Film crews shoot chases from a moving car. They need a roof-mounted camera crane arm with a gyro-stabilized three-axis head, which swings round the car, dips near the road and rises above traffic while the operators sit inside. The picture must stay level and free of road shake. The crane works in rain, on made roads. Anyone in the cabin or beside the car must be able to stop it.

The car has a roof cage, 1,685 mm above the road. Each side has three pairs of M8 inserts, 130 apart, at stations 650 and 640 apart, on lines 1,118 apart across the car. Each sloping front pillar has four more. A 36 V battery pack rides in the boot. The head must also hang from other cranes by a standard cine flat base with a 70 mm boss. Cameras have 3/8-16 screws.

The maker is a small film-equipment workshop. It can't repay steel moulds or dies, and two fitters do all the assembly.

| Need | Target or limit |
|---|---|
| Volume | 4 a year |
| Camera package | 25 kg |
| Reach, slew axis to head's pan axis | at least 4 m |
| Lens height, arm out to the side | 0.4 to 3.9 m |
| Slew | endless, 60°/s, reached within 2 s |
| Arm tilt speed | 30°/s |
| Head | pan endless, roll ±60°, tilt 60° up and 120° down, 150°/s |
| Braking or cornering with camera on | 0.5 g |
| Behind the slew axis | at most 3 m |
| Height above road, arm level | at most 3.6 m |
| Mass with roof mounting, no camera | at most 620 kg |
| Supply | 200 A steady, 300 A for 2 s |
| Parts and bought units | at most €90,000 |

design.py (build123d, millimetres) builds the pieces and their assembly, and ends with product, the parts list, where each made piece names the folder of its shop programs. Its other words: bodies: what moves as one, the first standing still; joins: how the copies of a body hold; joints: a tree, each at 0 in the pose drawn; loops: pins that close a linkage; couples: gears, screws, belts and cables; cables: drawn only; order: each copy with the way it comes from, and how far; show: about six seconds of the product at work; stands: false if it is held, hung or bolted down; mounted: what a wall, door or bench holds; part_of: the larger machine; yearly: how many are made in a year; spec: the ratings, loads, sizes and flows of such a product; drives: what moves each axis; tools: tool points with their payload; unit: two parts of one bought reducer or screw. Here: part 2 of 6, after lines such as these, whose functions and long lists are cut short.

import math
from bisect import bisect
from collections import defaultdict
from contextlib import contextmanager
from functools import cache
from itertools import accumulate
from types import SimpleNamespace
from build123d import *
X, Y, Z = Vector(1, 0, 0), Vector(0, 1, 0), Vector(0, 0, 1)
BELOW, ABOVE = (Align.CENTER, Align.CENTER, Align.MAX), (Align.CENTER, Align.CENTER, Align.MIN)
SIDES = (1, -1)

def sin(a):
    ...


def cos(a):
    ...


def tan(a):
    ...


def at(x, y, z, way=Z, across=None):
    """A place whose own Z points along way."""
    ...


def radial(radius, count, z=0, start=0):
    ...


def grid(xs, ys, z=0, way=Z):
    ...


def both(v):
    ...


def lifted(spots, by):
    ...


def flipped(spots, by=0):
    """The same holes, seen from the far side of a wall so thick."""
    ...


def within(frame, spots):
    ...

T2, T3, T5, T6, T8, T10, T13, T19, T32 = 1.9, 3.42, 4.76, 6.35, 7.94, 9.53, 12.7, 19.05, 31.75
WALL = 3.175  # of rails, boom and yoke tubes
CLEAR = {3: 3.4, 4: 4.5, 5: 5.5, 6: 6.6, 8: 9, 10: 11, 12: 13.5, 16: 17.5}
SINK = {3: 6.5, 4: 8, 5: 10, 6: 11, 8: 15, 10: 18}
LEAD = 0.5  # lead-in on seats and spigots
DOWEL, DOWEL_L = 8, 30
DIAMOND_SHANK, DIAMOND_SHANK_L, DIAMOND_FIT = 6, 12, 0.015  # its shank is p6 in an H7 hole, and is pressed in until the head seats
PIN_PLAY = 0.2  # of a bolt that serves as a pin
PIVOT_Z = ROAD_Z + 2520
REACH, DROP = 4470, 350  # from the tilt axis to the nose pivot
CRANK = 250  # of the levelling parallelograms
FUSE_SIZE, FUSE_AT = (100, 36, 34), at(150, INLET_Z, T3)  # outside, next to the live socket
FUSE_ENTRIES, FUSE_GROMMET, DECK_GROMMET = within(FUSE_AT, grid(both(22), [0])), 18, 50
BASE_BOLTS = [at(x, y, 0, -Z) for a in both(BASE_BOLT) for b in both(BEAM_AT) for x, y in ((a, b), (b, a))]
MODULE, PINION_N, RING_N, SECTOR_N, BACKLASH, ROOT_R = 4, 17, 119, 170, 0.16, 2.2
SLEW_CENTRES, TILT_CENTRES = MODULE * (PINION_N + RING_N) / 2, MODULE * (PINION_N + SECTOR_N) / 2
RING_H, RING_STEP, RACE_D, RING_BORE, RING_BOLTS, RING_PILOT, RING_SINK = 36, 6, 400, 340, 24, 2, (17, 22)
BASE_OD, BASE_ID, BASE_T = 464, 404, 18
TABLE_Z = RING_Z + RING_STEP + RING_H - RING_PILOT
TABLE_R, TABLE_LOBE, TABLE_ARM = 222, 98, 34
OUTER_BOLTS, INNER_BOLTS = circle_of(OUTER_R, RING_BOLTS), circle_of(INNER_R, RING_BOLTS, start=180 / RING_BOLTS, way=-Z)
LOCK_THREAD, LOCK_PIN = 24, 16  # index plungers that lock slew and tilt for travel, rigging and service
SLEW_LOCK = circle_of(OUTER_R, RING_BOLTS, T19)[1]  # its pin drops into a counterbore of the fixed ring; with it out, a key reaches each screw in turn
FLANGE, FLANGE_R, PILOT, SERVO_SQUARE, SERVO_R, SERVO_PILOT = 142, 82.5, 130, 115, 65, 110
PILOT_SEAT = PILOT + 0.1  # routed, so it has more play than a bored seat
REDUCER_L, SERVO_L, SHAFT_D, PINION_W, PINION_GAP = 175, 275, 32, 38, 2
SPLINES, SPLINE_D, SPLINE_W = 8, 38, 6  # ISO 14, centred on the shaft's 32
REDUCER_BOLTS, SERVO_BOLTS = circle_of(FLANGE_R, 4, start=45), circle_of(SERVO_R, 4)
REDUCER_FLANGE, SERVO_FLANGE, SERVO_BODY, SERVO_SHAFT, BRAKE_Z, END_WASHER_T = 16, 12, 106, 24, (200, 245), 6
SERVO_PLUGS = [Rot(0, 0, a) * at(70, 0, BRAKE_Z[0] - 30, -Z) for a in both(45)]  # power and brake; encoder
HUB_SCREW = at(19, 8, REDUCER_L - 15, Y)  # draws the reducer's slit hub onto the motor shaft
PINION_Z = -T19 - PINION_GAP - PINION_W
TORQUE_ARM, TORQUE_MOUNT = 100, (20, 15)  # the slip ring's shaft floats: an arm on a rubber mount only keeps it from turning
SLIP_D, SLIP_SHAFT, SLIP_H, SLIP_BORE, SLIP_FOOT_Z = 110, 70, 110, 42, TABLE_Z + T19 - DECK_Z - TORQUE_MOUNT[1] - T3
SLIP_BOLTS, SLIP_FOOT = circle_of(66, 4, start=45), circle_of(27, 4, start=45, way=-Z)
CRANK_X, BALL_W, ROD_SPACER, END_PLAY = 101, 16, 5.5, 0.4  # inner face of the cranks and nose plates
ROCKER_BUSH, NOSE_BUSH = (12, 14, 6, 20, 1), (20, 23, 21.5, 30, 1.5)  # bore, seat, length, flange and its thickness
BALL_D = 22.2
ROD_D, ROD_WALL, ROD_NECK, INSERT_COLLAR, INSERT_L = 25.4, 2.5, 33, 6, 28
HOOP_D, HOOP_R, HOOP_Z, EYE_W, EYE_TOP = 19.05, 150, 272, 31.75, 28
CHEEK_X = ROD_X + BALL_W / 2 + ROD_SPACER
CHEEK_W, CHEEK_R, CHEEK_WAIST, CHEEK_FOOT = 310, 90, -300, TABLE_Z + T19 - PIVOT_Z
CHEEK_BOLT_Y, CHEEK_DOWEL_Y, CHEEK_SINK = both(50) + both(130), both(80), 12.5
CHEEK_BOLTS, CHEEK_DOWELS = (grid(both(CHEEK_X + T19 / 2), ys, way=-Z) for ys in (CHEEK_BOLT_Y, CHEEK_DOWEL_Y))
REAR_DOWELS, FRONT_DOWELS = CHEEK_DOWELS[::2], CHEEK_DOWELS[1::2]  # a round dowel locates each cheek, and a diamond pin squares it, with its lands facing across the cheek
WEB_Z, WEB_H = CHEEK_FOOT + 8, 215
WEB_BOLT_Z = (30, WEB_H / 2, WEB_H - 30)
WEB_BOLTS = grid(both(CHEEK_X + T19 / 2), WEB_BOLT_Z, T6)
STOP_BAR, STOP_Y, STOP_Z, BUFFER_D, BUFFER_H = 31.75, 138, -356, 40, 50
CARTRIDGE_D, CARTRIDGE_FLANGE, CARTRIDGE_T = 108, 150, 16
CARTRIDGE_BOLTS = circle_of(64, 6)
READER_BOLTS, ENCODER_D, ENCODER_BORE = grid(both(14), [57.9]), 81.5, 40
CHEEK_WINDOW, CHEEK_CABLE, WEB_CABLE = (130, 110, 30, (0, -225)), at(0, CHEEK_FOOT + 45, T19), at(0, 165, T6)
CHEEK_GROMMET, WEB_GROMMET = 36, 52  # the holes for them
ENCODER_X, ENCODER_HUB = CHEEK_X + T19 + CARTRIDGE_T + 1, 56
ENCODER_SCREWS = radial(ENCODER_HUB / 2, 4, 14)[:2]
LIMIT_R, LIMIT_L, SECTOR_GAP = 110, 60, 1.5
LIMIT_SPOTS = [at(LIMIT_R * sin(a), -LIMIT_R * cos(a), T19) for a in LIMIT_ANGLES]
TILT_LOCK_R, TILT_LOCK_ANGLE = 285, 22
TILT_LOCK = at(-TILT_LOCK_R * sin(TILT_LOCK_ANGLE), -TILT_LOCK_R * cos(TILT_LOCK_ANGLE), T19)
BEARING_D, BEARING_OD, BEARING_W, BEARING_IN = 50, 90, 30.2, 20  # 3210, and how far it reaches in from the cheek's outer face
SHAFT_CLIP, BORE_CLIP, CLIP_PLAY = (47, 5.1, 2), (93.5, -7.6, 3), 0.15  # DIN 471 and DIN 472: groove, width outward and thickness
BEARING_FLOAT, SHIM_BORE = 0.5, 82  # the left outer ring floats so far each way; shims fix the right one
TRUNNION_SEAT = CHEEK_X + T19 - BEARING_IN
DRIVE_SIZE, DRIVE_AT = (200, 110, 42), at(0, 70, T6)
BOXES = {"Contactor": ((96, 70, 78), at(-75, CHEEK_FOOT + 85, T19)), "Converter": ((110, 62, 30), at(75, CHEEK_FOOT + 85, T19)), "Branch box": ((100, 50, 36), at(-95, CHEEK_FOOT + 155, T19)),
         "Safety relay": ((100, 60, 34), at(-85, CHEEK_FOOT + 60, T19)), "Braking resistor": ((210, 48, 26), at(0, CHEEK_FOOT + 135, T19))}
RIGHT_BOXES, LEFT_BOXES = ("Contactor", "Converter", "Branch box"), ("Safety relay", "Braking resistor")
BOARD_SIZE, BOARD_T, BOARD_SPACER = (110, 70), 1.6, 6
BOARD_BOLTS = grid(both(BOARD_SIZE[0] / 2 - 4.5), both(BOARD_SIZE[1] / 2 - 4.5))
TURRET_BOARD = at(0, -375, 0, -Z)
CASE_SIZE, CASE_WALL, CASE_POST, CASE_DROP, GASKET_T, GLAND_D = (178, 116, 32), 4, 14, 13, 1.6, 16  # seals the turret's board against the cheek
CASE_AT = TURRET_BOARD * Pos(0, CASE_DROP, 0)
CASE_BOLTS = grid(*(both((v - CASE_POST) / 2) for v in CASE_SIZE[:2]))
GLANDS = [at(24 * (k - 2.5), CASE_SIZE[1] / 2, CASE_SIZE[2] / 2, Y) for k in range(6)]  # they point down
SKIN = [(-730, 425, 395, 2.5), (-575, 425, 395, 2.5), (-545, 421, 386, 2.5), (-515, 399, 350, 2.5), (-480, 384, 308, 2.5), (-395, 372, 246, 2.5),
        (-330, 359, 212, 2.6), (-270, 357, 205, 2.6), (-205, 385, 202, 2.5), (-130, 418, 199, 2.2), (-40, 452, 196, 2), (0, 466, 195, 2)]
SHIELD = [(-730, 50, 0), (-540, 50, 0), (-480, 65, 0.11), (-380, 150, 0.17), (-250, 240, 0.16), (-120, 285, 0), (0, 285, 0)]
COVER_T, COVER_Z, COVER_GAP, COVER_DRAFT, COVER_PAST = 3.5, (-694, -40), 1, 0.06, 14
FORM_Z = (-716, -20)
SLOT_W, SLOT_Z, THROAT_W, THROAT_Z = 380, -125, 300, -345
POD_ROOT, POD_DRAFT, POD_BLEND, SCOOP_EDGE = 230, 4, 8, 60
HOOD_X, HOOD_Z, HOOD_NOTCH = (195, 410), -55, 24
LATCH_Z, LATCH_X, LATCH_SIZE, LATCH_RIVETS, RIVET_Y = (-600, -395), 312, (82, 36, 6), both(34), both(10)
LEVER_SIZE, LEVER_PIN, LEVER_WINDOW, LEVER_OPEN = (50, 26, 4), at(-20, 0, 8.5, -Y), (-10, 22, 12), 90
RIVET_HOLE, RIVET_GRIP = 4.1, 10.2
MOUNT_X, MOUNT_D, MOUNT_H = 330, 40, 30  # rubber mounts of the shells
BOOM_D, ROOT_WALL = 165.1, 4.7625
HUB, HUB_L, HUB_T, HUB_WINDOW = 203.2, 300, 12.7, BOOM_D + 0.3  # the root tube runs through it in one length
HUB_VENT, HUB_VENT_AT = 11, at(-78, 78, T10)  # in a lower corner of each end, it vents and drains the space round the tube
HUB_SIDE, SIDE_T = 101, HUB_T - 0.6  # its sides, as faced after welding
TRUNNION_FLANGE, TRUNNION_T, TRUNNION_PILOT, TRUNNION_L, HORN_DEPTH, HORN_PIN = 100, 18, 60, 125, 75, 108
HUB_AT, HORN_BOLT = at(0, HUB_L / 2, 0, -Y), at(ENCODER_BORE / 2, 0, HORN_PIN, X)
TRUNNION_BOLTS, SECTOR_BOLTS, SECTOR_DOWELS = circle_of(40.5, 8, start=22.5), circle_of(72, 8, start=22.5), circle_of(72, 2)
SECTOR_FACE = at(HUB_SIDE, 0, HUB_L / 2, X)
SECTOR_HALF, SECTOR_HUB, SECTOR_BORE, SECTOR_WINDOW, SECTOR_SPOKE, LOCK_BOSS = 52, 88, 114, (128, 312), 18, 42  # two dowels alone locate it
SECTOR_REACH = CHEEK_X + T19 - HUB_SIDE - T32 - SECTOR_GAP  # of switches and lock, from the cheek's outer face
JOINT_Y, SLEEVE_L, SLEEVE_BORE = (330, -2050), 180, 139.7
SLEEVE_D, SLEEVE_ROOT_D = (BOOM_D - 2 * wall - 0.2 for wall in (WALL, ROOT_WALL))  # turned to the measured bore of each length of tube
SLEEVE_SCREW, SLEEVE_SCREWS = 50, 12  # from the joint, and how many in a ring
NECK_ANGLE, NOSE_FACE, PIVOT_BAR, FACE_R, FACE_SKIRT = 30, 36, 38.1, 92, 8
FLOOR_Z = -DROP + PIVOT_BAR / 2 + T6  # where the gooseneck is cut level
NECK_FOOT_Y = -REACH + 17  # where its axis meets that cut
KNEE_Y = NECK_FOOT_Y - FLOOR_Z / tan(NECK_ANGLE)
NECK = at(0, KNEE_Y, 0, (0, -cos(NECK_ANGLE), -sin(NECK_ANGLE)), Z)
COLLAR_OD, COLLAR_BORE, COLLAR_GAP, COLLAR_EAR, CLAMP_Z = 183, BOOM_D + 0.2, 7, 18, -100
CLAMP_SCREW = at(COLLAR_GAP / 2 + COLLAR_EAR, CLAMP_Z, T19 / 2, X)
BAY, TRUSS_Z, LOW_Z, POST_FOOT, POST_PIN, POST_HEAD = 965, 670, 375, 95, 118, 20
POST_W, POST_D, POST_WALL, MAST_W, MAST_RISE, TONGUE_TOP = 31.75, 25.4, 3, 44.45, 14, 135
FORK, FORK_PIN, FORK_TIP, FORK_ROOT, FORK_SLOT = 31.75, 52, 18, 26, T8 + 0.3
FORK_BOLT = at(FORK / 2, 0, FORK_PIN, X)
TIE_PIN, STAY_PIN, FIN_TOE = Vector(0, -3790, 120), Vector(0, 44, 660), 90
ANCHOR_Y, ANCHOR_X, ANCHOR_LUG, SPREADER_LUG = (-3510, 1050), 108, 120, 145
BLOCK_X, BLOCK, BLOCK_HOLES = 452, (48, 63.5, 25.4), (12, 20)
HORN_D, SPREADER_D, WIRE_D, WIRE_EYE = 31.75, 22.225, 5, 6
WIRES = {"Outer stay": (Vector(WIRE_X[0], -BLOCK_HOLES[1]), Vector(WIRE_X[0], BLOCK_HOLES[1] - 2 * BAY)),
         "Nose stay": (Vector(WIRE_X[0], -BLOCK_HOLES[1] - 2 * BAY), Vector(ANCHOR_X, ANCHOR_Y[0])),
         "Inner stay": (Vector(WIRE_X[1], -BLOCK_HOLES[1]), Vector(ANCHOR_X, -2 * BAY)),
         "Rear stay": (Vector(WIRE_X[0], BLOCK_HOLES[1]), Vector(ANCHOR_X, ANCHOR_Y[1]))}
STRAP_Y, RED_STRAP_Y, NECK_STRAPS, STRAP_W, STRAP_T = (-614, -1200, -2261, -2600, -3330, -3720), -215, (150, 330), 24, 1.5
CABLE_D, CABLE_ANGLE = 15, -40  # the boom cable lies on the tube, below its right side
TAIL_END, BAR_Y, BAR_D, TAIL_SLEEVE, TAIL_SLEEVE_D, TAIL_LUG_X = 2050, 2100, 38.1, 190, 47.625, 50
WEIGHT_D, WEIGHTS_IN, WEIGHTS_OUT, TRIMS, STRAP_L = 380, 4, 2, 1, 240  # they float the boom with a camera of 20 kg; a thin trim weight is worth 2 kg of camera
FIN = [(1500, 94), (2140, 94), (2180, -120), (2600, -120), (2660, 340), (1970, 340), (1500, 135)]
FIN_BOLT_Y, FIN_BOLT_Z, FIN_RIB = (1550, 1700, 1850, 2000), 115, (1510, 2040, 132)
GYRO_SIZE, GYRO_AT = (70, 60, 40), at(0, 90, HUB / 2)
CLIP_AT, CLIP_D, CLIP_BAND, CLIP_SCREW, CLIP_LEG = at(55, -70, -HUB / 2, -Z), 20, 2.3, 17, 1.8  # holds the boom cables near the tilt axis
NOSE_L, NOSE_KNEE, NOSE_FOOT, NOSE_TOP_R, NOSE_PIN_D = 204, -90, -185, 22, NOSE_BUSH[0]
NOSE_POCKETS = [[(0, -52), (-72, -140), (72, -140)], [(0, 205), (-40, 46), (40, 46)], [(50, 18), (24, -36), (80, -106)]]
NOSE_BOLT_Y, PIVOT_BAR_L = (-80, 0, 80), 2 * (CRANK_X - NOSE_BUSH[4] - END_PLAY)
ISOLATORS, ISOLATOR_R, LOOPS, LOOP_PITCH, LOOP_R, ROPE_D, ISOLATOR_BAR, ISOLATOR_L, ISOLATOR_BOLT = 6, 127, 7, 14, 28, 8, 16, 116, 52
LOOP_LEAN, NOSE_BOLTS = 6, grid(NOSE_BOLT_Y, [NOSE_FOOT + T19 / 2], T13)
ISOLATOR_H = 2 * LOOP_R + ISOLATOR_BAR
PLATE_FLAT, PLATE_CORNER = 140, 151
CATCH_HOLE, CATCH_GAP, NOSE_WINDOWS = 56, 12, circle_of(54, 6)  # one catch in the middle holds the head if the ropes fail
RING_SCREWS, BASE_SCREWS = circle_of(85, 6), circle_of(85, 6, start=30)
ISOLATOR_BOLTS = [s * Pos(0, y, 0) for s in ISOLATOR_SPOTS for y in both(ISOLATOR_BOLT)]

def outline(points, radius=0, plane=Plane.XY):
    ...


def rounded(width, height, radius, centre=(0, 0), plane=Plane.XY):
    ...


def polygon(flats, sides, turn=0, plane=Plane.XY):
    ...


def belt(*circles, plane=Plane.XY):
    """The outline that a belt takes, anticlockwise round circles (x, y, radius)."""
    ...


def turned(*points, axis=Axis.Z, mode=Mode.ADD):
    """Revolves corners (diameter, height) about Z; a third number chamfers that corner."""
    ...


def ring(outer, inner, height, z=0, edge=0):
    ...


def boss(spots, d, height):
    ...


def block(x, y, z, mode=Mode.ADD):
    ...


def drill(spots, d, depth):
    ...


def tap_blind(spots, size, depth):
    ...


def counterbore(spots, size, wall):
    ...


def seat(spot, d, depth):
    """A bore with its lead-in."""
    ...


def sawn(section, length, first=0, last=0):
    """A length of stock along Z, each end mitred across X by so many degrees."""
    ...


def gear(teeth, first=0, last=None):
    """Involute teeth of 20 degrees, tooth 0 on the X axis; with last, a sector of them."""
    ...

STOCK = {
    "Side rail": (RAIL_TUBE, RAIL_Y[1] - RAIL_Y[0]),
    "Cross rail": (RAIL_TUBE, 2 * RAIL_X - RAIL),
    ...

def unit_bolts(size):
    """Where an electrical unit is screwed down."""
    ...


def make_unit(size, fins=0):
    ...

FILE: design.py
def make_fuse():
    """Its cables come in from behind, through the panel."""
    with BuildPart() as fuse:
        add(make_unit(FUSE_SIZE))
        drill(flipped(within(FUSE_AT.inverse(), FUSE_ENTRIES)), FUSE_GROMMET + 4, 2)
    return fuse.part


# ================================================================ turret
def make_base_ring():
    with BuildPart() as base:
        ring(BASE_OD, BASE_ID, BASE_T)
        drill(lifted(OUTER_BOLTS, BASE_T) + BASE_BOLTS, 10, BASE_T)
    return base.part


def race(play):
    """The line between the two rings of the slewing bearing."""
    middle = (RING_H + RING_STEP) / 2
    return [(RACE_D + play, -1), (RACE_D + play, middle - 8), (RACE_D + play + 12, middle), (RACE_D + play, middle + 8), (RACE_D + play, RING_H + RING_STEP + 1)]


def make_slewing_ring_outer():
    with BuildPart() as outer:
        extrude(gear(RING_N), RING_H)
        turned((0, -1), *race(0.1), (0, RING_H + RING_STEP + 1), mode=Mode.SUBTRACT)
        drill(lifted(OUTER_BOLTS, RING_H), CLEAR[10], RING_H)
        drill(lifted(OUTER_BOLTS, RING_H), *RING_SINK)
    return outer.part


def make_slewing_ring_inner():
    with BuildPart() as inner:
        turned((RING_BORE, RING_STEP), (RACE_D - 0.1, RING_STEP), *race(-0.1)[1:-1], (RACE_D - 0.1, RING_H + RING_STEP), (RING_BORE, RING_H + RING_STEP))
        counterbore(lifted(INNER_BOLTS, -RING_STEP), 10, RING_H)
    return inner.part


def make_turntable():
    with BuildPart() as table:
        with BuildSketch():
            Circle(TABLE_R)
            add(belt((-SLEW_CENTRES, 0, TABLE_LOBE), (0, 0, 1.5 * TABLE_LOBE)))
            add(belt((SLEW_LOCK.position.X, SLEW_LOCK.position.Y, 30), (0, 0, 1.5 * TABLE_LOBE)))
            for mount in MOUNTS:
                with Locations(at(mount.position.X, mount.position.Y, 0, Z, up(mount))):
                    Rectangle(TABLE_R, TABLE_ARM, align=(Align.MAX, Align.CENTER))
        extrude(amount=T19)
        Hole(SLIP_D / 2 + 1)
        turned((RING_BORE - 0.1, 0), (RACE_D + 2, 0), (RACE_D + 2, RING_PILOT), (RING_BORE - 0.1, RING_PILOT), mode=Mode.SUBTRACT)  # a faced seat, which centres the ring by its bore
        seat(at(-SLEW_CENTRES, 0, T19), PILOT_SEAT, T19)
        drill(INNER_BOLTS + within(at(-SLEW_CENTRES, 0, T19), REDUCER_BOLTS), 10, T19)
        drill([SLEW_LOCK], LOCK_THREAD, T19)
        drill(lifted(SLIP_BOLTS, T19), 6, T19)
        drill(CHEEK_BOLTS, CLEAR[10], T19)
        drill(CHEEK_BOLTS, SINK[10], CHEEK_SINK)
        drill(REAR_DOWELS, DOWEL, T19)
        drill(FRONT_DOWELS, DIAMOND_SHANK, T19)
        tap_blind(within(Pos(0, 0, PIVOT_Z - TABLE_Z), MOUNTS), 8, 26)
    return table.part


def cheek(*top):
    """Stands on the turntable and carries one side of the tilt axis."""
    half = CHEEK_W / 2
    extrude(belt((-half, CHEEK_FOOT, 0), (half, CHEEK_FOOT, 0), (half - 30, CHEEK_WAIST, 30), (0, 0, CHEEK_R), (30 - half, CHEEK_WAIST, 30)), T19)
    if top:
        extrude(belt((0, 0, CHEEK_R - 20), top), T19)
    extrude(rounded(*CHEEK_WINDOW), T19, mode=Mode.SUBTRACT)
    drill([CHEEK_CABLE], CHEEK_GROMMET, T19)
    seat(at(0, 0, T19), CARTRIDGE_D, T19)
    drill(lifted(CARTRIDGE_BOLTS, T19), 8, T19)
    drill(grid(both(STOP_Y), [STOP_Z], T19), CLEAR[10], T19)
    tap_blind([at(y, CHEEK_FOOT, T19 / 2, -Y) for y in CHEEK_BOLT_Y], 10, 27)
    dowels = [at(y, CHEEK_FOOT, T19 / 2, -Y) for y in CHEEK_DOWEL_Y]
    drill(dowels, DOWEL, 18)
    with Locations(*lifted(dowels, -18)):
        Cone(0, DOWEL / 2, 0.3 * DOWEL, align=BELOW, mode=Mode.SUBTRACT)
    tap_blind([at(s * half, WEB_Z + z, T19 / 2, s * X) for s in SIDES for z in WEB_BOLT_Z], 8, 16)


def make_left_cheek():
    with BuildPart() as plate:
        cheek(0, CRANK, 24)
        drill([at(0, CRANK, T19)], 12 + PIN_PLAY, T19)
        tap_blind(within(CASE_AT, CASE_BOLTS), 4, 11)
        tap_blind(within(TURRET_BOARD, BOARD_BOLTS), 3, 7)
        for size, spot in map(BOXES.get, LEFT_BOXES):
            tap_blind(within(spot, unit_bolts(size)), 4, 9)
    return plate.part


def make_right_cheek():
    with BuildPart() as plate:
        cheek()
        seat(at(0, -TILT_CENTRES, T19), PILOT_SEAT, T19)
        drill(within(at(0, -TILT_CENTRES, T19), REDUCER_BOLTS), 10, T19)
        drill(LIMIT_SPOTS, CLEAR[8], T19)
        drill([TILT_LOCK], LOCK_THREAD, T19)
        drill([BOXES["Branch box"][1]], CHEEK_GROMMET, T19)
        for size, spot in map(BOXES.get, RIGHT_BOXES):
            tap_blind(within(spot, unit_bolts(size)), 4, 9)
    return plate.part


def make_web():
    with BuildPart() as web:
        extrude(rounded(2 * (CHEEK_X + T19), WEB_H, 6, (0, WEB_H / 2)), T6)
        drill(WEB_BOLTS, CLEAR[8], T6)
        drill([WEB_CABLE], WEB_GROMMET, T6)
        drill(within(DRIVE_AT, unit_bolts(DRIVE_SIZE)), 4, T6)
    return web.part


def make_stop_bar():
    with BuildPart() as stop:
        sawn(*STOCK["Stop bar"])
        tap_blind([at(0, 0, 0, -Z), at(0, 0, 2 * CHEEK_X)], 10, 24)
        drill([at(STOP_BAR / 2, 0, CHEEK_X, X)], 8, STOP_BAR)
    return stop.part


def make_buffer():
    with BuildPart() as buffer:
        turned((0, -20), (8, -20, 0.8), (8, 0), (BUFFER_D, 0), (BUFFER_D, BUFFER_H, 4), (0, BUFFER_H))
    return buffer.part


def make_limit_switch():
    with BuildPart() as switch:
        ring(8, 0, LIMIT_L, -SECTOR_REACH, edge=0.4)
    return switch.part


def make_slip_ring_housing():
    """Turns with the turntable, on whose top its flange lies."""
    with BuildPart() as housing:
        turned((SLIP_SHAFT + 0.2, -SLIP_H / 2), (SLIP_D, -SLIP_H / 2, 1), (SLIP_D, 0), (148, 0), (148, 8, 1), (SLIP_D, 8), (SLIP_D, SLIP_H / 2, 2), (SLIP_SHAFT + 0.2, SLIP_H / 2),
               (SLIP_SHAFT + 0.2, 40.1), (90.2, 40.1), (90.2, -40.1), (SLIP_SHAFT + 0.2, -40.1))
        drill(lifted(SLIP_BOLTS, 8), CLEAR[6], 8)
    return housing.part


def make_slip_ring_shaft():
    with BuildPart() as shaft:
        turned((0, -SLIP_FOOT_Z), (SLIP_SHAFT, -SLIP_FOOT_Z, 1), (SLIP_SHAFT, -40), (90, -40), (90, 40), (SLIP_SHAFT, 40), (SLIP_SHAFT, SLIP_H / 2), (0, SLIP_H / 2))
        drill(lifted(SLIP_FOOT, SLIP_FOOT_Z), 6, 15)
    return shaft.part


def make_torque_arm():
    with BuildPart() as arm:
        extrude(belt((0, 0, SLIP_SHAFT / 2), (TORQUE_ARM, 0, 11)), T3)
        Hole(SLIP_BORE / 2)
        drill(SLIP_FOOT + [at(TORQUE_ARM, 0, 0, -Z)], CLEAR[6], T3)
    return arm.part


def square_flange(square, bolt_r, z, thickness, turn=0):
    with BuildSketch(Plane.XY.offset(z)) as flange:
        Rectangle(square, square, rotation=turn)
        Circle(bolt_r + 10, mode=Mode.INTERSECT)
    extrude(flange.sketch, thickness)


def make_reducer_housing():
    with BuildPart() as housing:
        square_flange(FLANGE, FLANGE_R, 0, REDUCER_FLANGE)
        square_flange(SERVO_SQUARE, SERVO_R, REDUCER_L - 30, 30, 45)
        turned((0, -19), (PILOT - 0.03, -19, LEAD), (PILOT - 0.03, 110), (104, 124), (104, REDUCER_L), (0, REDUCER_L))
        turned((0, -19), (50.1, -19), (50.1, 19.9), (70.1, 19.9), (70.1, 99.1), (40.1, 99.1), (40.1, 109.9), (50.1, 109.9), (50.1, 130.1), (60, 130.1), (60, REDUCER_L - 4),
               (SERVO_PILOT, REDUCER_L - 4), (SERVO_PILOT, REDUCER_L), (0, REDUCER_L), mode=Mode.SUBTRACT)
        drill(lifted(REDUCER_BOLTS, REDUCER_FLANGE), CLEAR[10], REDUCER_FLANGE)
        drill(lifted(SERVO_BOLTS, REDUCER_L), 8, 22)
        drill(flipped([HUB_SCREW]), SINK[6], FLANGE)
    return housing.part


def splines(d, width, z=0):
    with BuildSketch(Plane.XY.offset(z)) as sketch:
        with PolarLocations(d / 4, SPLINES):
            RectangleRounded(d / 2, width, 0.6)
    return sketch.sketch


def make_reducer_output():
    end = PINION_Z + 2
    with BuildPart() as output:
        turned((0, end), (SHAFT_D - 0.01, end, 1), (SHAFT_D - 0.01, PINION_Z + PINION_W), (50, PINION_Z + PINION_W), (50, 20), (70, 20), (70, 99), (20.4, 99), (20.4, 69.5), (0, 69.5))
        extrude(splines(SPLINE_D, SPLINE_W - 0.03, end + 1), PINION_Z + PINION_W - end - 1)
        drill([at(0, 0, end, -Z)], 10, 22)
    return output.part


def make_reducer_input():
    with BuildPart() as sleeve:
        turned((0, 70), (20, 70), (20, 99.5), (40, 99.5), (40, 110), (50, 110), (50, 130), (56, 132), (56, REDUCER_L - 5), (SERVO_SHAFT + 0.02, REDUCER_L - 5, 1), (SERVO_SHAFT + 0.02, REDUCER_L - 48), (0, REDUCER_L - 48))
        block((0, 30), both(1), (132, REDUCER_L), Mode.SUBTRACT)
        drill(flipped([HUB_SCREW]), SINK[6], 30)
        drill([HUB_SCREW], CLEAR[6], 8)
        drill([HUB_SCREW], 6, 24)
    return sleeve.part


def make_servo_case():
    with BuildPart() as case:
        square_flange(SERVO_SQUARE, SERVO_R, 0, SERVO_FLANGE, 45)
        extrude(polygon(SERVO_BODY, 8, 22.5), BRAKE_Z[0])
        ring(SERVO_PILOT - 0.03, 0, 3, -3, edge=LEAD)
        turned((0, -3), (SERVO_SHAFT + 0.1, -3), (SERVO_SHAFT + 0.1, 24.9), (60.6, 24.9), (60.6, BRAKE_Z[0] - 14.9), (SERVO_SHAFT + 0.1, BRAKE_Z[0] - 14.9), (SERVO_SHAFT + 0.1, BRAKE_Z[0]), (0, BRAKE_Z[0]), mode=Mode.SUBTRACT)
        drill(lifted(SERVO_BOLTS, SERVO_FLANGE), CLEAR[8], SERVO_FLANGE)
    return case.part


def make_servo_brake():
    with BuildPart() as brake:
        extrude(polygon(SERVO_BODY, 8, 22.5, Plane.XY.offset(BRAKE_Z[0])), BRAKE_Z[1] - BRAKE_Z[0])
        chamfer(brake.edges().group_by(Axis.Z)[0] + brake.edges().group_by(Axis.Z)[-1], 1)
        drill([at(0, 0, SERVO_L)], SERVO_SHAFT + 1, SERVO_L)
        for plug in SERVO_PLUGS:
            with Locations(plug):
                Cylinder(15, 70, align=BELOW)
                with Locations((-6, 0, -55)):
                    Box(28, 24, 30)
    return brake.part


def make_servo_encoder():
    with BuildPart() as encoder:
        turned((SERVO_SHAFT + 1, BRAKE_Z[1]), (90, BRAKE_Z[1]), (90, SERVO_L, 4), (0, SERVO_L), (0, SERVO_L - 12), (SERVO_SHAFT + 1, SERVO_L - 12))
    return encoder.part


def make_servo_rotor():
    with BuildPart() as rotor:
        turned((0, -45), (SERVO_SHAFT, -45, 1), (SERVO_SHAFT, 25), (60, 25), (60, BRAKE_Z[0] - 15), (SERVO_SHAFT, BRAKE_Z[0] - 15), (SERVO_SHAFT, SERVO_L - 14), (0, SERVO_L - 14))
    return rotor.part


def make_pinion():
    with BuildPart() as pinion:
        extrude(gear(PINION_N), PINION_W)
        seat(at(0, 0, PINION_W), SHAFT_D, PINION_W)
        extrude(splines(SPLINE_D + 0.6, SPLINE_W), PINION_W, mode=Mode.SUBTRACT)
    return pinion.part


def make_end_washer(d, size):
    with BuildPart() as washer:
        turned((CLEAR[size], 0), (d, 0), (d, END_WASHER_T, 1), (CLEAR[size], END_WASHER_T))
    return washer.part


def make_cartridge():
    """Holds a tilt bearing between its lip and a circlip; drawn about its seat on the cheek."""
    lip, groove = BEARING_W - BEARING_IN + BEARING_FLOAT, -BEARING_IN - BEARING_FLOAT - BORE_CLIP[2] - CLIP_PLAY
    end = groove - 5.5
    with BuildPart() as cartridge:
        turned((BEARING_OD, end, LEAD), (CARTRIDGE_D - 0.1, end, LEAD), (CARTRIDGE_D - 0.1, 0), (CARTRIDGE_FLANGE, 0), (CARTRIDGE_FLANGE, CARTRIDGE_T, 1), (66, CARTRIDGE_T, LEAD), (66, lip + 1),
               (BEARING_OD - 7, lip + 1), (BEARING_OD - 7, lip), (BEARING_OD, lip))
        drill([at(0, 0, -BEARING_IN - BEARING_FLOAT)], BORE_CLIP[0], BORE_CLIP[2] + CLIP_PLAY)
        drill(lifted(CARTRIDGE_BOLTS, CARTRIDGE_T), CLEAR[8], CARTRIDGE_T)
        tap_blind(lifted(READER_BOLTS, CARTRIDGE_T), 3, 7)
    return cartridge.part


def bearing_race(play):
    """The line between the two rings of a tilt bearing, whose seals are drawn with the outer one."""
    return [(57.8 + play, 0.5), (57.8 + play, 8), (66 + play, BEARING_W / 2), (57.8 + play, BEARING_W - 8), (57.8 + play, BEARING_W - 0.5)]


def make_tilt_bearing_outer():
    with BuildPart() as outer:
        turned((82.1, 0.5), (82.1, 0), (BEARING_OD, 0, 1.1), (BEARING_OD, BEARING_W, 1.1), (82.1, BEARING_W), (82.1, BEARING_W - 0.5), *reversed(bearing_race(0.1)))
    return outer.part


def make_tilt_bearing_inner():
    with BuildPart() as inner:
        turned((BEARING_D, 0, 1.1), (57.8, 0), *bearing_race(0)[1:-1], (57.8, BEARING_W), (BEARING_D, BEARING_W, 1.1))
    return inner.part


def make_circlip(groove, width, thickness):
    """Sprung into its groove; it thins toward its lugs."""
    eyes = [(groove / 2 + 0.62 * width) * Vector(sin(a), -cos(a)) for a in both(12)]
    with BuildPart() as clip:
        with BuildSketch():
            with Locations((0, 0.2 * width)):
                Circle(groove / 2 + 0.8 * abs(width))
                if width < 0:
                    Circle(groove / 2 + 0.8 * width, mode=Mode.SUBTRACT)
            with Locations(*eyes):
                Circle(0.55 * abs(width))
                Circle(0.22 * abs(width), mode=Mode.SUBTRACT)
            Circle(groove / 2, mode=Mode.SUBTRACT if width > 0 else Mode.INTERSECT)
            Rectangle(groove / 8, groove, align=(Align.CENTER, Align.MAX), mode=Mode.SUBTRACT)
        extrude(amount=thickness)
    return clip.part


def make_encoder_ring():
    with BuildPart() as wheel:
        turned((ENCODER_BORE, 0), (ENCODER_D, 0), (ENCODER_D, 10), (ENCODER_HUB, 10), (ENCODER_HUB, 18, LEAD), (ENCODER_BORE, 18))
        drill(ENCODER_SCREWS, 4, 10)
    return wheel.part

def make_encoder_reader():
    with BuildPart() as reader:
        extrude(rounded(35, 25, 1.5, (0, ENCODER_D / 2 + 0.2 + 12.5)), 10)
        drill(lifted(READER_BOLTS, 10), CLEAR[3], 10)
    return reader.part


def make_controller_board():
    with BuildPart() as board:
        extrude(rounded(*BOARD_SIZE, 4), BOARD_T)
        drill(lifted(BOARD_BOLTS, BOARD_T), 3.2, BOARD_T)
    return board.part


def case_wall(height):
    """A wall with a post in each corner."""
    width, depth = (v - 2 * CASE_WALL for v in CASE_SIZE[:2])
    with BuildSketch() as room:
        Rectangle(width, depth)
        with Locations(*CASE_BOLTS):
            Rectangle(CASE_POST, CASE_POST, mode=Mode.SUBTRACT)
        fillet(room.vertices(), 3.5)
    extrude(rounded(*CASE_SIZE[:2], 6), height)
    extrude(room.sketch, height, mode=Mode.SUBTRACT)
    drill(lifted(CASE_BOLTS, height), CLEAR[4], height)


def make_controller_case():
    with BuildPart() as case:
        case_wall(CASE_SIZE[2])
        drill(GLANDS, GLAND_D + 0.5, CASE_WALL)
    return case.part


def make_case_gasket():
    with BuildPart() as gasket:
        case_wall(GASKET_T)
    return gasket.part


def make_case_lid():
    with BuildPart() as lid:
        extrude(rounded(*CASE_SIZE[:2], 6), T3)
        drill(lifted(CASE_BOLTS, T3), CLEAR[4], T3)
    return lid.part


# ================================================================ turret cover
def eased(rows, z):
    """The row at height z, on curves through the given rows that never overshoot them."""
    k = min(max(bisect([r[0] for r in rows], z) - 1, 0), len(rows) - 2)

    def slope(j, i):
        p, q = [(rows[m + 1][i] - rows[m][i]) / (rows[m + 1][0] - rows[m][0]) for m in (max(j - 1, 0), min(j, len(rows) - 2))]
        return 2 * p * q / (p + q) if p * q > 0 else 0

    h = rows[k + 1][0] - rows[k][0]
    t = (z - rows[k][0]) / h
    return [(1 + 2 * t) * (1 - t) ** 2 * rows[k][i] + t * (1 - t) ** 2 * h * slope(k, i) + t * t * (3 - 2 * t) * rows[k + 1][i] + t * t * (t - 1) * h * slope(k + 1, i) for i in range(1, len(rows[0]))]


@cache
def skin_row(z):
    return *eased(SKIN, z), *eased(SHIELD, z)


def skin_depth(x, z):
    """How far the cover's outside stands ahead of the tilt axis."""
    width, depth, fullness, shield, scoop = skin_row(z)
    x = min((x + COVER_PAST) / (1 + COVER_PAST / width), width)
    t = min(max((x - shield) / SCOOP_EDGE + 0.5, 0), 1)
    return (1 - max(x / width, 0) ** fullness) ** (1 / fullness) * (depth - COVER_DRAFT * x) * (1 - scoop * t * t * (3 - 2 * t))


def skin_line(z, count=24):
    """Points at even steps round a quarter of the cover."""
    width, _, fullness, *_ = skin_row(z)
    fine = [(x, skin_depth(x, z)) for k in range(121) for x in [(width + COVER_PAST) * sin(0.75 * k) ** (2 / fullness) - COVER_PAST]]
    run = [0, *accumulate(map(math.dist, fine, fine[1:]))]
    steps = [(bisect(run, s := run[-1] * k / count) - 1, s) for k in range(count)]
    return [Vector(*(p + (q - p) * (s - run[i]) / (run[i + 1] - run[i]) for p, q in zip(fine[i], fine[i + 1])), z) for i, s in steps] + [Vector(width, 0, z)]


@cache
def skin(inset, side_x):
    """Half of the cover's body before it is trimmed, so far inside its outside."""
    low, high = FORM_Z
    rows = [skin_line(z) for z in range(low - 8, high + 10, 2)]
    run = [0, *accumulate((q[0] - p[0]).length for p, q in zip(rows[4:-4], rows[5:-4]))]
    onward = lambda row, i: row[i + 1] if i + 1 < len(row) else Vector(row[-2].X, -row[-2].Y, row[-2].Z)
    rows = [[p - (onward(row, i) - row[max(i - 1, 0)]).cross(rows[max(j - 1, 0)][i] - rows[min(j + 1, len(rows) - 1)][i]).normalized() * inset for i, p in enumerate(row)] for j, row in enumerate(rows)]
    sections = []
    for s in (run[-1] * k / 54 for k in range(55)):
        i = min(bisect(run, s) - 1, len(run) - 2)
        z, points = low + 2 * (i + (s - run[i]) / (run[i + 1] - run[i])), []
        for line in zip(*rows):
            m = min(max(bisect(line, z, key=lambda q: q.Z) - 1, 0), len(line) - 2)
            points.append(line[m] + (line[m + 1] - line[m]) * ((z - line[m].Z) / (line[m + 1].Z - line[m].Z)))
        points = [Vector(q.X, -q.Y, z) for q in points] + [Vector(q.X, q.Y, z) for q in points[-2::-1]]
        sections.append(Wire([Edge.make_spline(points, parameters=list(range(len(points)))), Edge.make_line(points[-1], points[0])]))
    return Solid.make_loft(sections).split(Plane.YZ.offset(side_x))


def pod(tip, width, bottom, top, radius, inset):
    with BuildPart() as bulge:
        extrude(rounded(width - 2 * inset, top - bottom - 2 * inset, radius + 12 - inset, (0, (top + bottom) / 2), Plane.YZ.offset(tip - inset)), POD_ROOT - tip, taper=-POD_DRAFT)
        fillet(bulge.faces().sort_by(Axis.X)[-1].edges(), radius - inset)
        split(bisect_by=Plane.XY.offset(FORM_Z[0] + 2))
    return bulge.part


def is_crease(edge, body):
    middle = edge @ 0.5
    normals = [f.normal_at(middle) for f in body.faces() if edge in f.edges()]
    return middle.X > POD_ROOT and COVER_Z[0] + 1 < middle.Z < COVER_Z[1] - 1 and normals[0].dot(normals[-1]) < 0.98


def cover_body(inset, pods, side_x, ends):
    """ends: the planes that it lies between."""
    with BuildPart() as body:
        add(skin(inset, side_x))
        for sizes in pods:
            add(pod(*sizes, inset))
        for plane in ends:
            split(bisect_by=plane)
        if pods:
            fillet([e for e in body.edges() if is_crease(e, body)], POD_BLEND + inset)
    return body.part


def hood_depth(x, z):
    return math.sqrt(skin_depth(x, COVER_Z[1]) ** 2 + (COVER_Z[1] - HOOD_Z) ** 2 - (z - HOOD_Z) ** 2)


def on_cover(x, z, front):
    """A point on the outside of the right shell or hood, and its normal."""
    depth = skin_depth if z < COVER_Z[1] else hood_depth
    return Vector(x, front * depth(x, z), z), Vector(depth(x - 1, z) - depth(x + 1, z), 2 * front, depth(x, z - 1) - depth(x, z + 1)).normalized()


def up(spot):
    return Plane(spot).z_dir


def latch_place(first, second):
    return at(*(first[0] + second[0]) / 2, (way := first[1] + second[1]) - (along := (second[0] - first[0]).normalized()) * way.dot(along), along)


def across_seam(point, normal):
    return [(Vector(s * point.X, point.Y, point.Z), Vector(s * normal.X, normal.Y, normal.Z)) for s in SIDES]


SEAM_LATCHES = [latch_place(*across_seam(*on_cover(LATCH_RIVETS[0], z, front))) for z in LATCH_Z for front in SIDES]
HOOD_LATCHES = [latch_place(*(on_cover(LATCH_X, COVER_Z[1] + d, front) for d in LATCH_RIVETS)) for front in SIDES]
RIVETS = grid(LATCH_RIVETS, RIVET_Y, LATCH_SIZE[2])
MOUNT_SEATS = [at(*point, Vector(normal.X, normal.Y)) for front in SIDES for point, normal in [on_cover(MOUNT_X, CHEEK_FOOT - T19 / 2, front)]]
MOUNTS = [Rot(0, 0, a) * s for a in (0, 180) for s in lifted(MOUNT_SEATS, -COVER_T - MOUNT_H)]


def make_shell(pods=()):
    with BuildPart() as shell:
        for inset, mode in ((0, Mode.ADD), (COVER_T, Mode.SUBTRACT)):
            ends = [Plane((0, 0, z - way * inset), z_dir=way * Z) for z, way in zip(COVER_Z, SIDES)]
            add(cover_body(inset, pods, COVER_GAP - inset, ends), mode=mode)
        for width, bottom in ((SLOT_W, SLOT_Z), (THROAT_W, THROAT_Z)):
            extrude(rounded(width, -2 * bottom, 20, plane=Plane.XZ), SKIN[0][2], both=True, mode=Mode.SUBTRACT)
        drill([s * r for s in SEAM_LATCHES + HOOD_LATCHES for r in RIVETS], RIVET_HOLE, 14)
        drill(lifted(MOUNT_SEATS, 2), CLEAR[8], 8)
    return shell.part


def make_hood():
    """Closes a shell over the trunnion, and is notched for the horn."""
    xs = [HOOD_X[0] + (HOOD_X[1] - HOOD_X[0]) * k / 8 for k in range(9)]
    rim = [Vector(x, hood_depth(x, HOOD_Z)) for x in xs]
    with BuildPart() as hood:
        for inset, mode in ((0, Mode.ADD), (COVER_T, Mode.SUBTRACT)):
            with BuildSketch(Plane.XY.offset(HOOD_Z)):
                with BuildLine():
                    curve = [Vector(p.X, p.Y - inset * math.hypot(1, (hood_depth(p.X + 1, HOOD_Z) - hood_depth(p.X - 1, HOOD_Z)) / 2)) for p in rim]
                    Spline(*curve)
                    Polyline(curve[-1], (xs[-1], 0), (xs[0], 0), curve[0])
                make_face()
                split(bisect_by=Plane.YZ.offset(xs[-1] - inset), keep=Keep.BOTTOM)
            revolve(axis=Axis((0, 0, HOOD_Z), X), revolution_arc=180, mode=mode)
        split(bisect_by=Plane.XY.offset(COVER_Z[1] + COVER_GAP / 2))
        extrude(rounded(HOOD_NOTCH, 2 * HOOD_NOTCH, 8, (HOOD_X[1], 0)), -HOOD_Z, both=True, mode=Mode.SUBTRACT)
        drill([s * r for s in HOOD_LATCHES for r in RIVETS], RIVET_HOLE, 14)
    return hood.part


def latch_pad(side):
    """The half of a latch that is riveted on one side of the seam."""
    length, width, height = LATCH_SIZE
    extrude(rounded(length, width, 6), height)
    split(bisect_by=Plane((side * COVER_GAP, 0, 0), z_dir=side * X))
    block(both(LATCH_RIVETS[0] - 7), both(width / 2), (0, height / 2), Mode.SUBTRACT)
    drill(RIVETS, RIVET_HOLE, height)


def make_latch_body():
    (x, _, z), half = LEVER_PIN.position, LEVER_SIZE[1] / 2 + 0.2
    with BuildPart() as latch:
        latch_pad(-1)
        block((x - 6, x + 5), both(LATCH_SIZE[1] / 2), (LATCH_SIZE[2], z + 4))
        block((x - LEVER_SIZE[2] / 2 - 0.05, x + 5), both(half), (LATCH_SIZE[2], z + 4), Mode.SUBTRACT)
        drill(lifted([LEVER_PIN], LATCH_SIZE[1] / 2), 3.1, LATCH_SIZE[1])
    return latch.part


def make_latch_keeper():
    """A rubber hook, which the lever draws toward the seam as it snaps under its lip."""
    (_, far, width), top = LEVER_WINDOW, LEVER_PIN.position.Z + LEVER_SIZE[2] / 2
    with BuildPart() as keeper:
        latch_pad(1)
        extrude(outline([(far - 9, LATCH_SIZE[2]), (far + 0.4, LATCH_SIZE[2]), (far + 0.4, top), (far + 1.4, top + 0.8), (far - 1, top + 3), (far - 9, top + 3)], plane=Plane.XZ), width / 2 - 1, both=True)
    return keeper.part


def make_latch_lever():
    (length, width, thickness), (x, _, z), (near, far, window) = LEVER_SIZE, LEVER_PIN.position, LEVER_WINDOW
    with BuildPart() as lever:
        extrude(belt((x, z, thickness / 2), (x + length - thickness, z, thickness / 2), plane=Plane.XZ), width / 2, both=True)
        boss(lifted([LEVER_PIN], -LATCH_SIZE[1] / 2), 3, LATCH_SIZE[1])
        extrude(rounded(far - near, window, 1, ((far + near) / 2, 0)), 2 * z, mode=Mode.SUBTRACT)
    return lever.part


def make_rivet():
    with BuildPart() as rivet:
        turned((0, -RIVET_GRIP - 4), (4.3, -RIVET_GRIP - 4), (5.8, -RIVET_GRIP - 1.2), (4, -RIVET_GRIP), (4, 0), (8.4, 0), (8.4, 0.6), (3, 1.7), (0, 1.7))
    return rivet.part


def make_rubber_mount(d=MOUNT_D, height=MOUNT_H, size=8, stud=23):
    with BuildPart() as mount:
        turned((0, -stud), (size, -stud, 0.8), (size, 0), (d, 0), (d, height, 1), (size, height), (size, height - 8), (0, height - 8))
    return mount.part


# ================================================================ boom
def make_hub():
    """Lies along the boom; Z is the boom's length and Y is up."""
    with BuildPart() as hub:
        sawn(*STOCK["Hub"])
        for side in SIDES:
            face = at(side * HUB_SIDE, 0, HUB_L / 2, side * X)
            split(bisect_by=Plane(face), keep=Keep.BOTTOM)
            seat(face, TRUNNION_PILOT, HUB_T)
            drill(within(face, TRUNNION_BOLTS), 8, HUB_T)
        drill(within(SECTOR_FACE, SECTOR_BOLTS), 10, HUB_T)
        drill(within(SECTOR_FACE, SECTOR_DOWELS), DOWEL, HUB_T)
        drill([HUB_AT.inverse() * CLIP_AT * Pos(CLIP_SCREW, 0, 0)], 5, HUB_T)
        drill(within(HUB_AT.inverse() * GYRO_AT, unit_bolts(GYRO_SIZE)), 4, HUB_T)
    return hub.part


def make_hub_end():
    with BuildPart() as end:
        extrude(rounded(HUB - 8, HUB - 8, 10), T10)
        Hole(HUB_WINDOW / 2)
        drill([HUB_VENT_AT], HUB_VENT, T10)
    return end.part


def tongue(width, root, rise=0):
    """Enters a post from below."""
    half, top = width / 2 - POST_WALL - 0.2, TONGUE_TOP + rise
    extrude(outline([(-half, root), (half, root), (half, top - 3), (half - 3, top), (3 - half, top), (-half, top - 3)]), T19)
    drill([at(0, POST_PIN + rise, T19)], 8 + PIN_PLAY, T19)


def make_mast_foot():
    with BuildPart() as foot:
        tongue(MAST_W, HUB / 2, MAST_RISE)
    return foot.part


def make_trunnion():
    """Drawn about the hub's face."""
    shoulder, step, floor = TRUNNION_SEAT - HUB_SIDE, ENCODER_X - HUB_SIDE, TRUNNION_L - HORN_DEPTH
    seat_d, groove = BEARING_D + 0.01, (shoulder + BEARING_W, shoulder + BEARING_W + SHAFT_CLIP[2] + CLIP_PLAY)
    with BuildPart() as trunnion:
        turned((0, -10), (TRUNNION_PILOT - 0.03, -10, 1), (TRUNNION_PILOT - 0.03, 0), (TRUNNION_FLANGE, 0), (TRUNNION_FLANGE, TRUNNION_T, LEAD), (57.5, TRUNNION_T), (57.5, shoulder),
               (seat_d, shoulder), (seat_d, groove[0]), (SHAFT_CLIP[0], groove[0]), (SHAFT_CLIP[0], groove[1]), (seat_d, groove[1]), (seat_d, step, 1),
               (ENCODER_BORE - 0.02, step), (ENCODER_BORE - 0.02, TRUNNION_L, 1), (HORN_D + 0.1, TRUNNION_L, LEAD), (HORN_D + 0.1, floor), (0, floor))
        drill(lifted(TRUNNION_BOLTS, TRUNNION_T), CLEAR[8], TRUNNION_T)
        drill([HORN_BOLT], 8 + PIN_PLAY, ENCODER_BORE)
    return trunnion.part


def make_sector():
    count, (near, far) = round(SECTOR_HALF * SECTOR_N / 360), SECTOR_WINDOW
    locks = [Rot(0, 0, a) * Pos(TILT_LOCK_R, 0, 0) for a in both(TILT_LOCK_ANGLE)]
    with BuildPart() as sector:
        with BuildSketch() as face:
            add(gear(SECTOR_N, -count, count))
            Circle(SECTOR_HUB)
            fillet([v for v in face.vertices() if abs(Vector(v).length - SECTOR_HUB) < 0.01 and abs(v.Y) > 1], 15)
        extrude(amount=T32)
        with BuildSketch() as windows:
            Circle(far)
            Circle(near, mode=Mode.SUBTRACT)
            apex = SECTOR_SPOKE / sin(SECTOR_HALF)
            Polygon((apex, 0), *[(apex + far, s * far * tan(SECTOR_HALF)) for s in SIDES], align=None, mode=Mode.INTERSECT)
            for a in both(TILT_LOCK_ANGLE):  # spokes, which widen round the holes for the lock
                add(belt((0, 0, 3), ((far + 10) * cos(a), (far + 10) * sin(a), LOCK_BOSS / 2)), mode=Mode.SUBTRACT)
            fillet(windows.vertices(), 12)
        extrude(amount=T32, mode=Mode.SUBTRACT)
        Hole(SECTOR_BORE / 2)
        drill(lifted(SECTOR_BOLTS, T32), CLEAR[10], T32)
        drill(lifted(SECTOR_DOWELS, T32), DOWEL, T32)
        drill(lifted(locks, T32), LOCK_PIN + 0.5, T32)
    return sector.part


def sleeve_screws(z, radius=BOOM_D / 2):
    return radial(radius, SLEEVE_SCREWS, z)


def make_boom_tube(name, both_ends=False):
    """With a ring of holes for each joint sleeve."""
    with BuildPart() as boom:
        sawn(*STOCK[name])
        drill(sleeve_screws(SLEEVE_SCREW), 8 + PIN_PLAY, 2 * WALL)
        if both_ends:
            drill(sleeve_screws(STOCK[name][1] - SLEEVE_SCREW), 8 + PIN_PLAY, 2 * WALL)
    return boom.part


def make_joint_sleeve():
    with BuildPart() as sleeve:
        turned((SLEEVE_BORE, -SLEEVE_L / 2), (SLEEVE_ROOT_D, -SLEEVE_L / 2, 1), (SLEEVE_ROOT_D, 0), (SLEEVE_D, 0), (SLEEVE_D, SLEEVE_L / 2, 1), (SLEEVE_BORE, SLEEVE_L / 2))
        drill([s for z in both(SLEEVE_SCREW) for s in sleeve_screws(z)], 8, 20)
    return sleeve.part


def make_gooseneck():
    with BuildPart() as neck:
        sawn(*STOCK["Gooseneck"])
        split(bisect_by=Plane(NECK.inverse() * Pos(0, 0, FLOOR_Z)))
    return neck.part


def make_neck_floor():
    with BuildPart() as floor:
        with BuildSketch():
            Ellipse(BOOM_D / 2 + 4, BOOM_D / 2 / sin(NECK_ANGLE) + 4)
            split(bisect_by=Plane.XZ.offset(NECK_FOOT_Y + REACH + NOSE_FACE), keep=Keep.BOTTOM)
        extrude(amount=T6)
    return floor.part


def make_neck_face():
    with BuildPart() as face:
        with BuildSketch():
            Circle(FACE_R)
            Rectangle(2 * FACE_R, FACE_R, align=(Align.CENTER, Align.MAX))
            split(bisect_by=Plane.XZ.offset(FACE_SKIRT), keep=Keep.BOTTOM)
        extrude(amount=T6)
    return face.part


def make_pivot_bar():
    with BuildPart() as pivot:
        sawn(*STOCK["Pivot bar"])
        for end in (at(0, 0, 0, -Z), at(0, 0, PIVOT_BAR_L)):
            seat(end, NOSE_BUSH[1], PIVOT_BAR_L)
    return pivot.part


def make_knee_fin():
    """Stands on the knee of the gooseneck and takes the truss's front tie."""
    top, knee, (_, y, z) = BOOM_D / 2, KNEE_Y - BOOM_D / 2 * tan(NECK_ANGLE / 2), TIE_PIN
    toe = (knee - FIN_TOE * cos(NECK_ANGLE), top - FIN_TOE * sin(NECK_ANGLE))
    with BuildPart() as fin:
        extrude(outline([toe, (knee, top), (y + 30, top), (y + 18, z + 10), (y + 6, z + 18), (y - 40, z + 16), (knee, z - 8), (knee - 45, z - 34), (toe[0] - 5, toe[1] + 9)]), T8)
        drill([at(y, z, T8)], 10 + PIN_PLAY, T8)
    return fin.part


def make_tail_end():
    with BuildPart() as end:
        ring(BOOM_D + 8, 0, T10)
    return end.part


def make_tail_lug():
    root = TAIL_END + T10 - BAR_Y
    with BuildPart() as lug:
        extrude(belt((root, 60, 0), (root, -60, 0), (0, 0, 38)), T10)
        Hole(TAIL_SLEEVE_D / 2 + 0.15)
    return lug.part


def make_fin_rib():
    with BuildPart() as rib:
        extrude(outline([(FIN_RIB[0], BOOM_D / 2), (FIN_RIB[1], BOOM_D / 2), (FIN_RIB[1], FIN_RIB[2]), (FIN_RIB[0], FIN_RIB[2])]), T8)
        drill(grid(FIN_BOLT_Y, [FIN_BOLT_Z], T8), CLEAR[8], T8)
    return rib.part


def make_fin():
    with BuildPart() as fin:
        extrude(outline(FIN, 15), T6)
        drill(grid(FIN_BOLT_Y, [FIN_BOLT_Z], T6), CLEAR[8], T6)
    return fin.part


def make_tapped_bar(name, size, depth):
    """A bar with a thread in each end."""
    with BuildPart() as rod:
        sawn(*STOCK[name])
        tap_blind([at(0, 0, 0, -Z), at(0, 0, STOCK[name][1])], size, depth)
    return rod.part


def make_weight(thickness=T19):
    with BuildPart() as weight:
        ring(WEIGHT_D, BAR_D + 1, thickness)
    return weight.part


def make_stay_strap():
    with BuildPart() as strap:
        extrude(belt((0, 0, 36), (STRAP_L, 0, FORK_TIP)), T8)
        Hole(BAR_D / 2 + 0.15)
        drill([at(STRAP_L, 0, T8)], 10 + PIN_PLAY, T8)
    return strap.part


def make_collar(post=False, lugs=0, pivot=False, spreader=False):
    """Clamps the boom tube; it carries a post's tongue, lugs for wires and spreaders, or a rocker's pivots."""
    ear = COLLAR_GAP / 2 + COLLAR_EAR
    with BuildPart() as collar:
        with BuildSketch():
            Circle(COLLAR_OD / 2)
            with Locations((0, CLAMP_Z + 12)):
                RectangleRounded(2 * ear, 48, 4)
            if lugs:
                RectangleRounded(2 * lugs, BLOCK[2], 1)
        extrude(amount=T19)
        if post:
            tongue(POST_W, 0)
        Hole(COLLAR_BORE / 2)
        block(both(COLLAR_GAP / 2), (2 * CLAMP_Z, 0), (0, T19), Mode.SUBTRACT)
        drill([CLAMP_SCREW], CLEAR[8], ear)
        drill([CLAMP_SCREW], 8, 2 * ear)
        ends = [at(s * lugs, 0, T19 / 2, s * X) for s in SIDES]
        if pivot:
            drill(ends, 10, 25)
        elif lugs:
            drill([at(x, BLOCK[2] / 2, T19 / 2, Y) for x in both(ANCHOR_X)], 8, BLOCK[2])
        if spreader:
            tap_blind(ends, 10, 20)
    return collar.part


def make_post(name):
    with BuildPart() as post:
        sawn(*STOCK[name])
        drill([at(0, POST_D / 2, POST_PIN - POST_FOOT, Y)], 8 + PIN_PLAY, POST_D)
    return post.part


def make_mast_lug():
    root = POST_D / 2 - STAY_PIN.Y
    with BuildPart() as lug:
        extrude(belt((root, 28, 0), (root, -34, 0), (0, 0, FORK_TIP)), T8)
        Hole(5 + PIN_PLAY / 2)
    return lug.part


def make_fork():
    with BuildPart() as fork:
        Box(FORK, FORK, FORK_PIN + FORK_TIP, align=ABOVE)
        chamfer(fork.edges().group_by(Axis.Z)[-1].filter_by(Axis.X), 8)
        extrude(belt(*[(0, z, FORK_SLOT / 2) for z in (FORK_PIN - FORK_ROOT, 2 * FORK_PIN)], plane=Plane.XZ), FORK, both=True, mode=Mode.SUBTRACT)
        drill([FORK_BOLT], 10 + PIN_PLAY, FORK)
    return fork.part


def make_horn():
    with BuildPart() as horn:
        sawn(*STOCK["Horn"])
        tap_blind([at(0, 0, STOCK["Horn"][1])], 10, 26)
        drill([Pos(0, 0, HORN_DEPTH - TRUNNION_L) * HORN_BOLT], 8 + PIN_PLAY, ENCODER_BORE)
    return horn.part


def make_wire_block():
    with BuildPart() as anchor:
        sawn(*STOCK["Wire block"])
        drill([at(0, 0, BLOCK[0])], CLEAR[10], BLOCK[0])
        drill([at(x, BLOCK[2] / 2, BLOCK[0] / 2 + z, Y) for x in both(BLOCK_HOLES[1]) for z in both(BLOCK_HOLES[0])], 8, BLOCK[2])
    return anchor.part


def make_stay_wire(name):
    """Along X, with a swaged eye at each end and a rigging screw to tension it."""
    length = (WIRES[name][1] - WIRES[name][0]).length
    with BuildPart() as wire:
        for x, way in ((0, 1), (length, -1)):
            extrude(belt((x, 0, 9), (x + way * 40, 0, 4)), WIRE_EYE)
            boss([at(x + way * 40, 0, WIRE_EYE / 2, way * X)], 8, 45)
        boss([at(40, 0, WIRE_EYE / 2, X)], WIRE_D, length - 80)
        boss([at(length - 170, 0, WIRE_EYE / 2, X)], 12, 90)
        drill(grid((0, length), [0], WIRE_EYE), 8 + PIN_PLAY, WIRE_EYE)
    return wire.part


def make_cable_strap():
    reach = (BOOM_D + CABLE_D) / 2 + 0.2
    with BuildPart() as strap:
        for grow, mode in ((STRAP_T, Mode.ADD), (0, Mode.SUBTRACT)):
            extrude(belt((0, 0, BOOM_D / 2 + grow), (reach * sin(CABLE_ANGLE), -reach * cos(CABLE_ANGLE), CABLE_D / 2 + 0.2 + grow)), STRAP_W / 2, both=True, mode=mode)
    return strap.part


def make_cable_clip():
    with BuildPart() as clip:
        boss([at(0, -6, CLIP_D / 2 + CLIP_BAND, Y)], CLIP_D + 2 * CLIP_BAND, 12)
        block((0, CLIP_SCREW + 6), both(6), (0, CLIP_LEG))
        drill([at(0, 6, CLIP_D / 2 + CLIP_BAND, Y)], CLIP_D, 12)
        drill([at(CLIP_SCREW, 0, CLIP_LEG)], 5.3, CLIP_LEG)
    return clip.part


def make_red_strap():
    with BuildPart() as strap:
        ring(BOOM_D + 2 * STRAP_T, BOOM_D, STRAP_W, -STRAP_W / 2)
    return strap.part


# ================================================================ levelling linkage
def make_rocker_crank():
    with BuildPart() as crank:
        extrude(belt((0, 0, 22), (0, HOOP_Z - 4, 18)), T13)
        Hole(ROCKER_BUSH[1] / 2)
        drill([at(0, CRANK, T13)], 12 + PIN_PLAY, T13)
    return crank.part


def make_rocker_hoop():
    """Arches over the boom, from the crank's head to the eye on the far side."""
    x = CRANK_X + T13 / 2
    with BuildPart() as hoop:
        with BuildLine(Plane.XZ):
            FilletPolyline((-CRANK_X, HOOP_Z), (x, HOOP_Z), (x, EYE_TOP), radius=HOOP_R)
        with BuildSketch(Plane((-CRANK_X, 0, HOOP_Z), z_dir=X)):
            Circle(HOOP_D / 2)
        sweep()
    return hoop.part


def make_rocker_eye():
    with BuildPart() as eye:
        extrude(belt((0, 0, EYE_W / 2), (EYE_W / 2, EYE_TOP, 0), (-EYE_W / 2, EYE_TOP, 0)), T13)
        Hole(ROCKER_BUSH[1] / 2)
    return eye.part


def make_rod_insert():
    spigot = ROD_D - 2 * ROD_WALL - 0.2
    with BuildPart() as insert:
        turned((12, -INSERT_L), (spigot, -INSERT_L, 1), (spigot, -INSERT_COLLAR), (ROD_D, -INSERT_COLLAR), (ROD_D, 0, 2), (12, 0))
    return insert.part


def make_rod_spacer():
    """Wide where it bears on the crank, and narrow at the ball."""
    with BuildPart() as spacer:
        turned((12 + PIN_PLAY, 0), (25, 0), (25, 2), (17, ROD_SPACER), (12 + PIN_PLAY, ROD_SPACER))
    return spacer.part


def make_rod_end():
    with BuildPart() as body:
        boss([at(0, -6, 0, Y)], 32, 12)
        fillet(body.edges().filter_by(GeomType.CIRCLE), 1.8)
        turned((0, -54), (12, -54, 1.2), (12, -21), (13.4, -17.8), (11, -13.5), (0, -13.5))
        Sphere(BALL_D / 2 + 0.03, mode=Mode.SUBTRACT)
    return body.part


def make_rod_end_ball():
    with BuildPart() as ball:
        Sphere(BALL_D / 2)
        Box(BALL_D, BALL_W, BALL_D, mode=Mode.INTERSECT)
        drill([at(0, BALL_W / 2, 0, Y)], 12.02, BALL_W)
    return ball.part


# ================================================================ nose and isolator
def make_nose_plate(top):
    half = NOSE_L / 2
    with BuildPart() as plate:
        extrude(belt((-half, NOSE_FOOT, 0), (half, NOSE_FOOT, 0), (half, NOSE_KNEE, 0), (0, top, NOSE_TOP_R), (-half, NOSE_KNEE, 0)), T13)
        seat(at(0, 0, T13), NOSE_PIN_D, T13)
        drill(NOSE_BOLTS, CLEAR[8], T13)
        pockets = NOSE_POCKETS if top else NOSE_POCKETS[:1]
        for corners in pockets + [[(-y, z) for y, z in reversed(corners)] for corners in pockets[2:]]:
            extrude(belt(*[(y, z, 7) for y, z in corners], plane=Plane.XY.offset(T13)), -7, mode=Mode.SUBTRACT)
        if top:
            drill([at(0, top, T13)], 12 + PIN_PLAY, T13)
    return plate.part


def make_nose_base():
    with BuildPart() as base:
        Box(2 * CRANK_X, NOSE_L, T19, align=ABOVE)
        Hole(CLEAR[12] / 2)
        drill(lifted(NOSE_WINDOWS, T19), 44, T19)
        drill(lifted(BASE_SCREWS, T19), CLEAR[8], T19)
        tap_blind([at(s * CRANK_X, y, T19 / 2, s * X) for s in SIDES for y in NOSE_BOLT_Y], 8, 20)
    return base.part


def make_nose_pin():
    half = CRANK_X + T13 - 0.1
    with BuildPart() as pin:
        ring(NOSE_PIN_D - 0.02, 0, 2 * half, -half, edge=1)
        tap_blind([at(0, 0, s * half, s * Z) for s in SIDES], 10, 22)
    return pin.part


def make_isolator_plate():
    """The lower plate is the upper one turned over."""
    with BuildPart() as plate:
        with BuildSketch():
            RegularPolygon(PLATE_FLAT, ISOLATORS, major_radius=False)
            Circle(PLATE_CORNER, mode=Mode.INTERSECT)
        extrude(amount=T13)
        Hole(CATCH_HOLE / 2)
        drill(lifted(NOSE_WINDOWS, T13), 32, T13)
        drill(lifted(ISOLATOR_BOLTS, T13), CLEAR[6], T13)
        drill(lifted(RING_SCREWS, T13), CLEAR[8], T13)
        drill(lifted(BASE_SCREWS, T13), 8, T13)
    return plate.part


def make_rope_isolator():
    """A helix of wire rope, clamped in two bars."""
    with BuildPart() as isolator:
        for z in (0, ISOLATOR_H - ISOLATOR_BAR):
            block(both(ISOLATOR_BAR / 2), both(ISOLATOR_L / 2), (z, z + ISOLATOR_BAR))
        with Locations(*[at(0, (k - (LOOPS - 1) / 2) * LOOP_PITCH, ISOLATOR_H / 2, (0, cos(LOOP_LEAN), sin(LOOP_LEAN))) for k in range(LOOPS)]):
            Torus(LOOP_R, ROPE_D / 2)
        drill(grid([0], both(ISOLATOR_BOLT), ISOLATOR_H), 6, ISOLATOR_H)
    return isolator.part
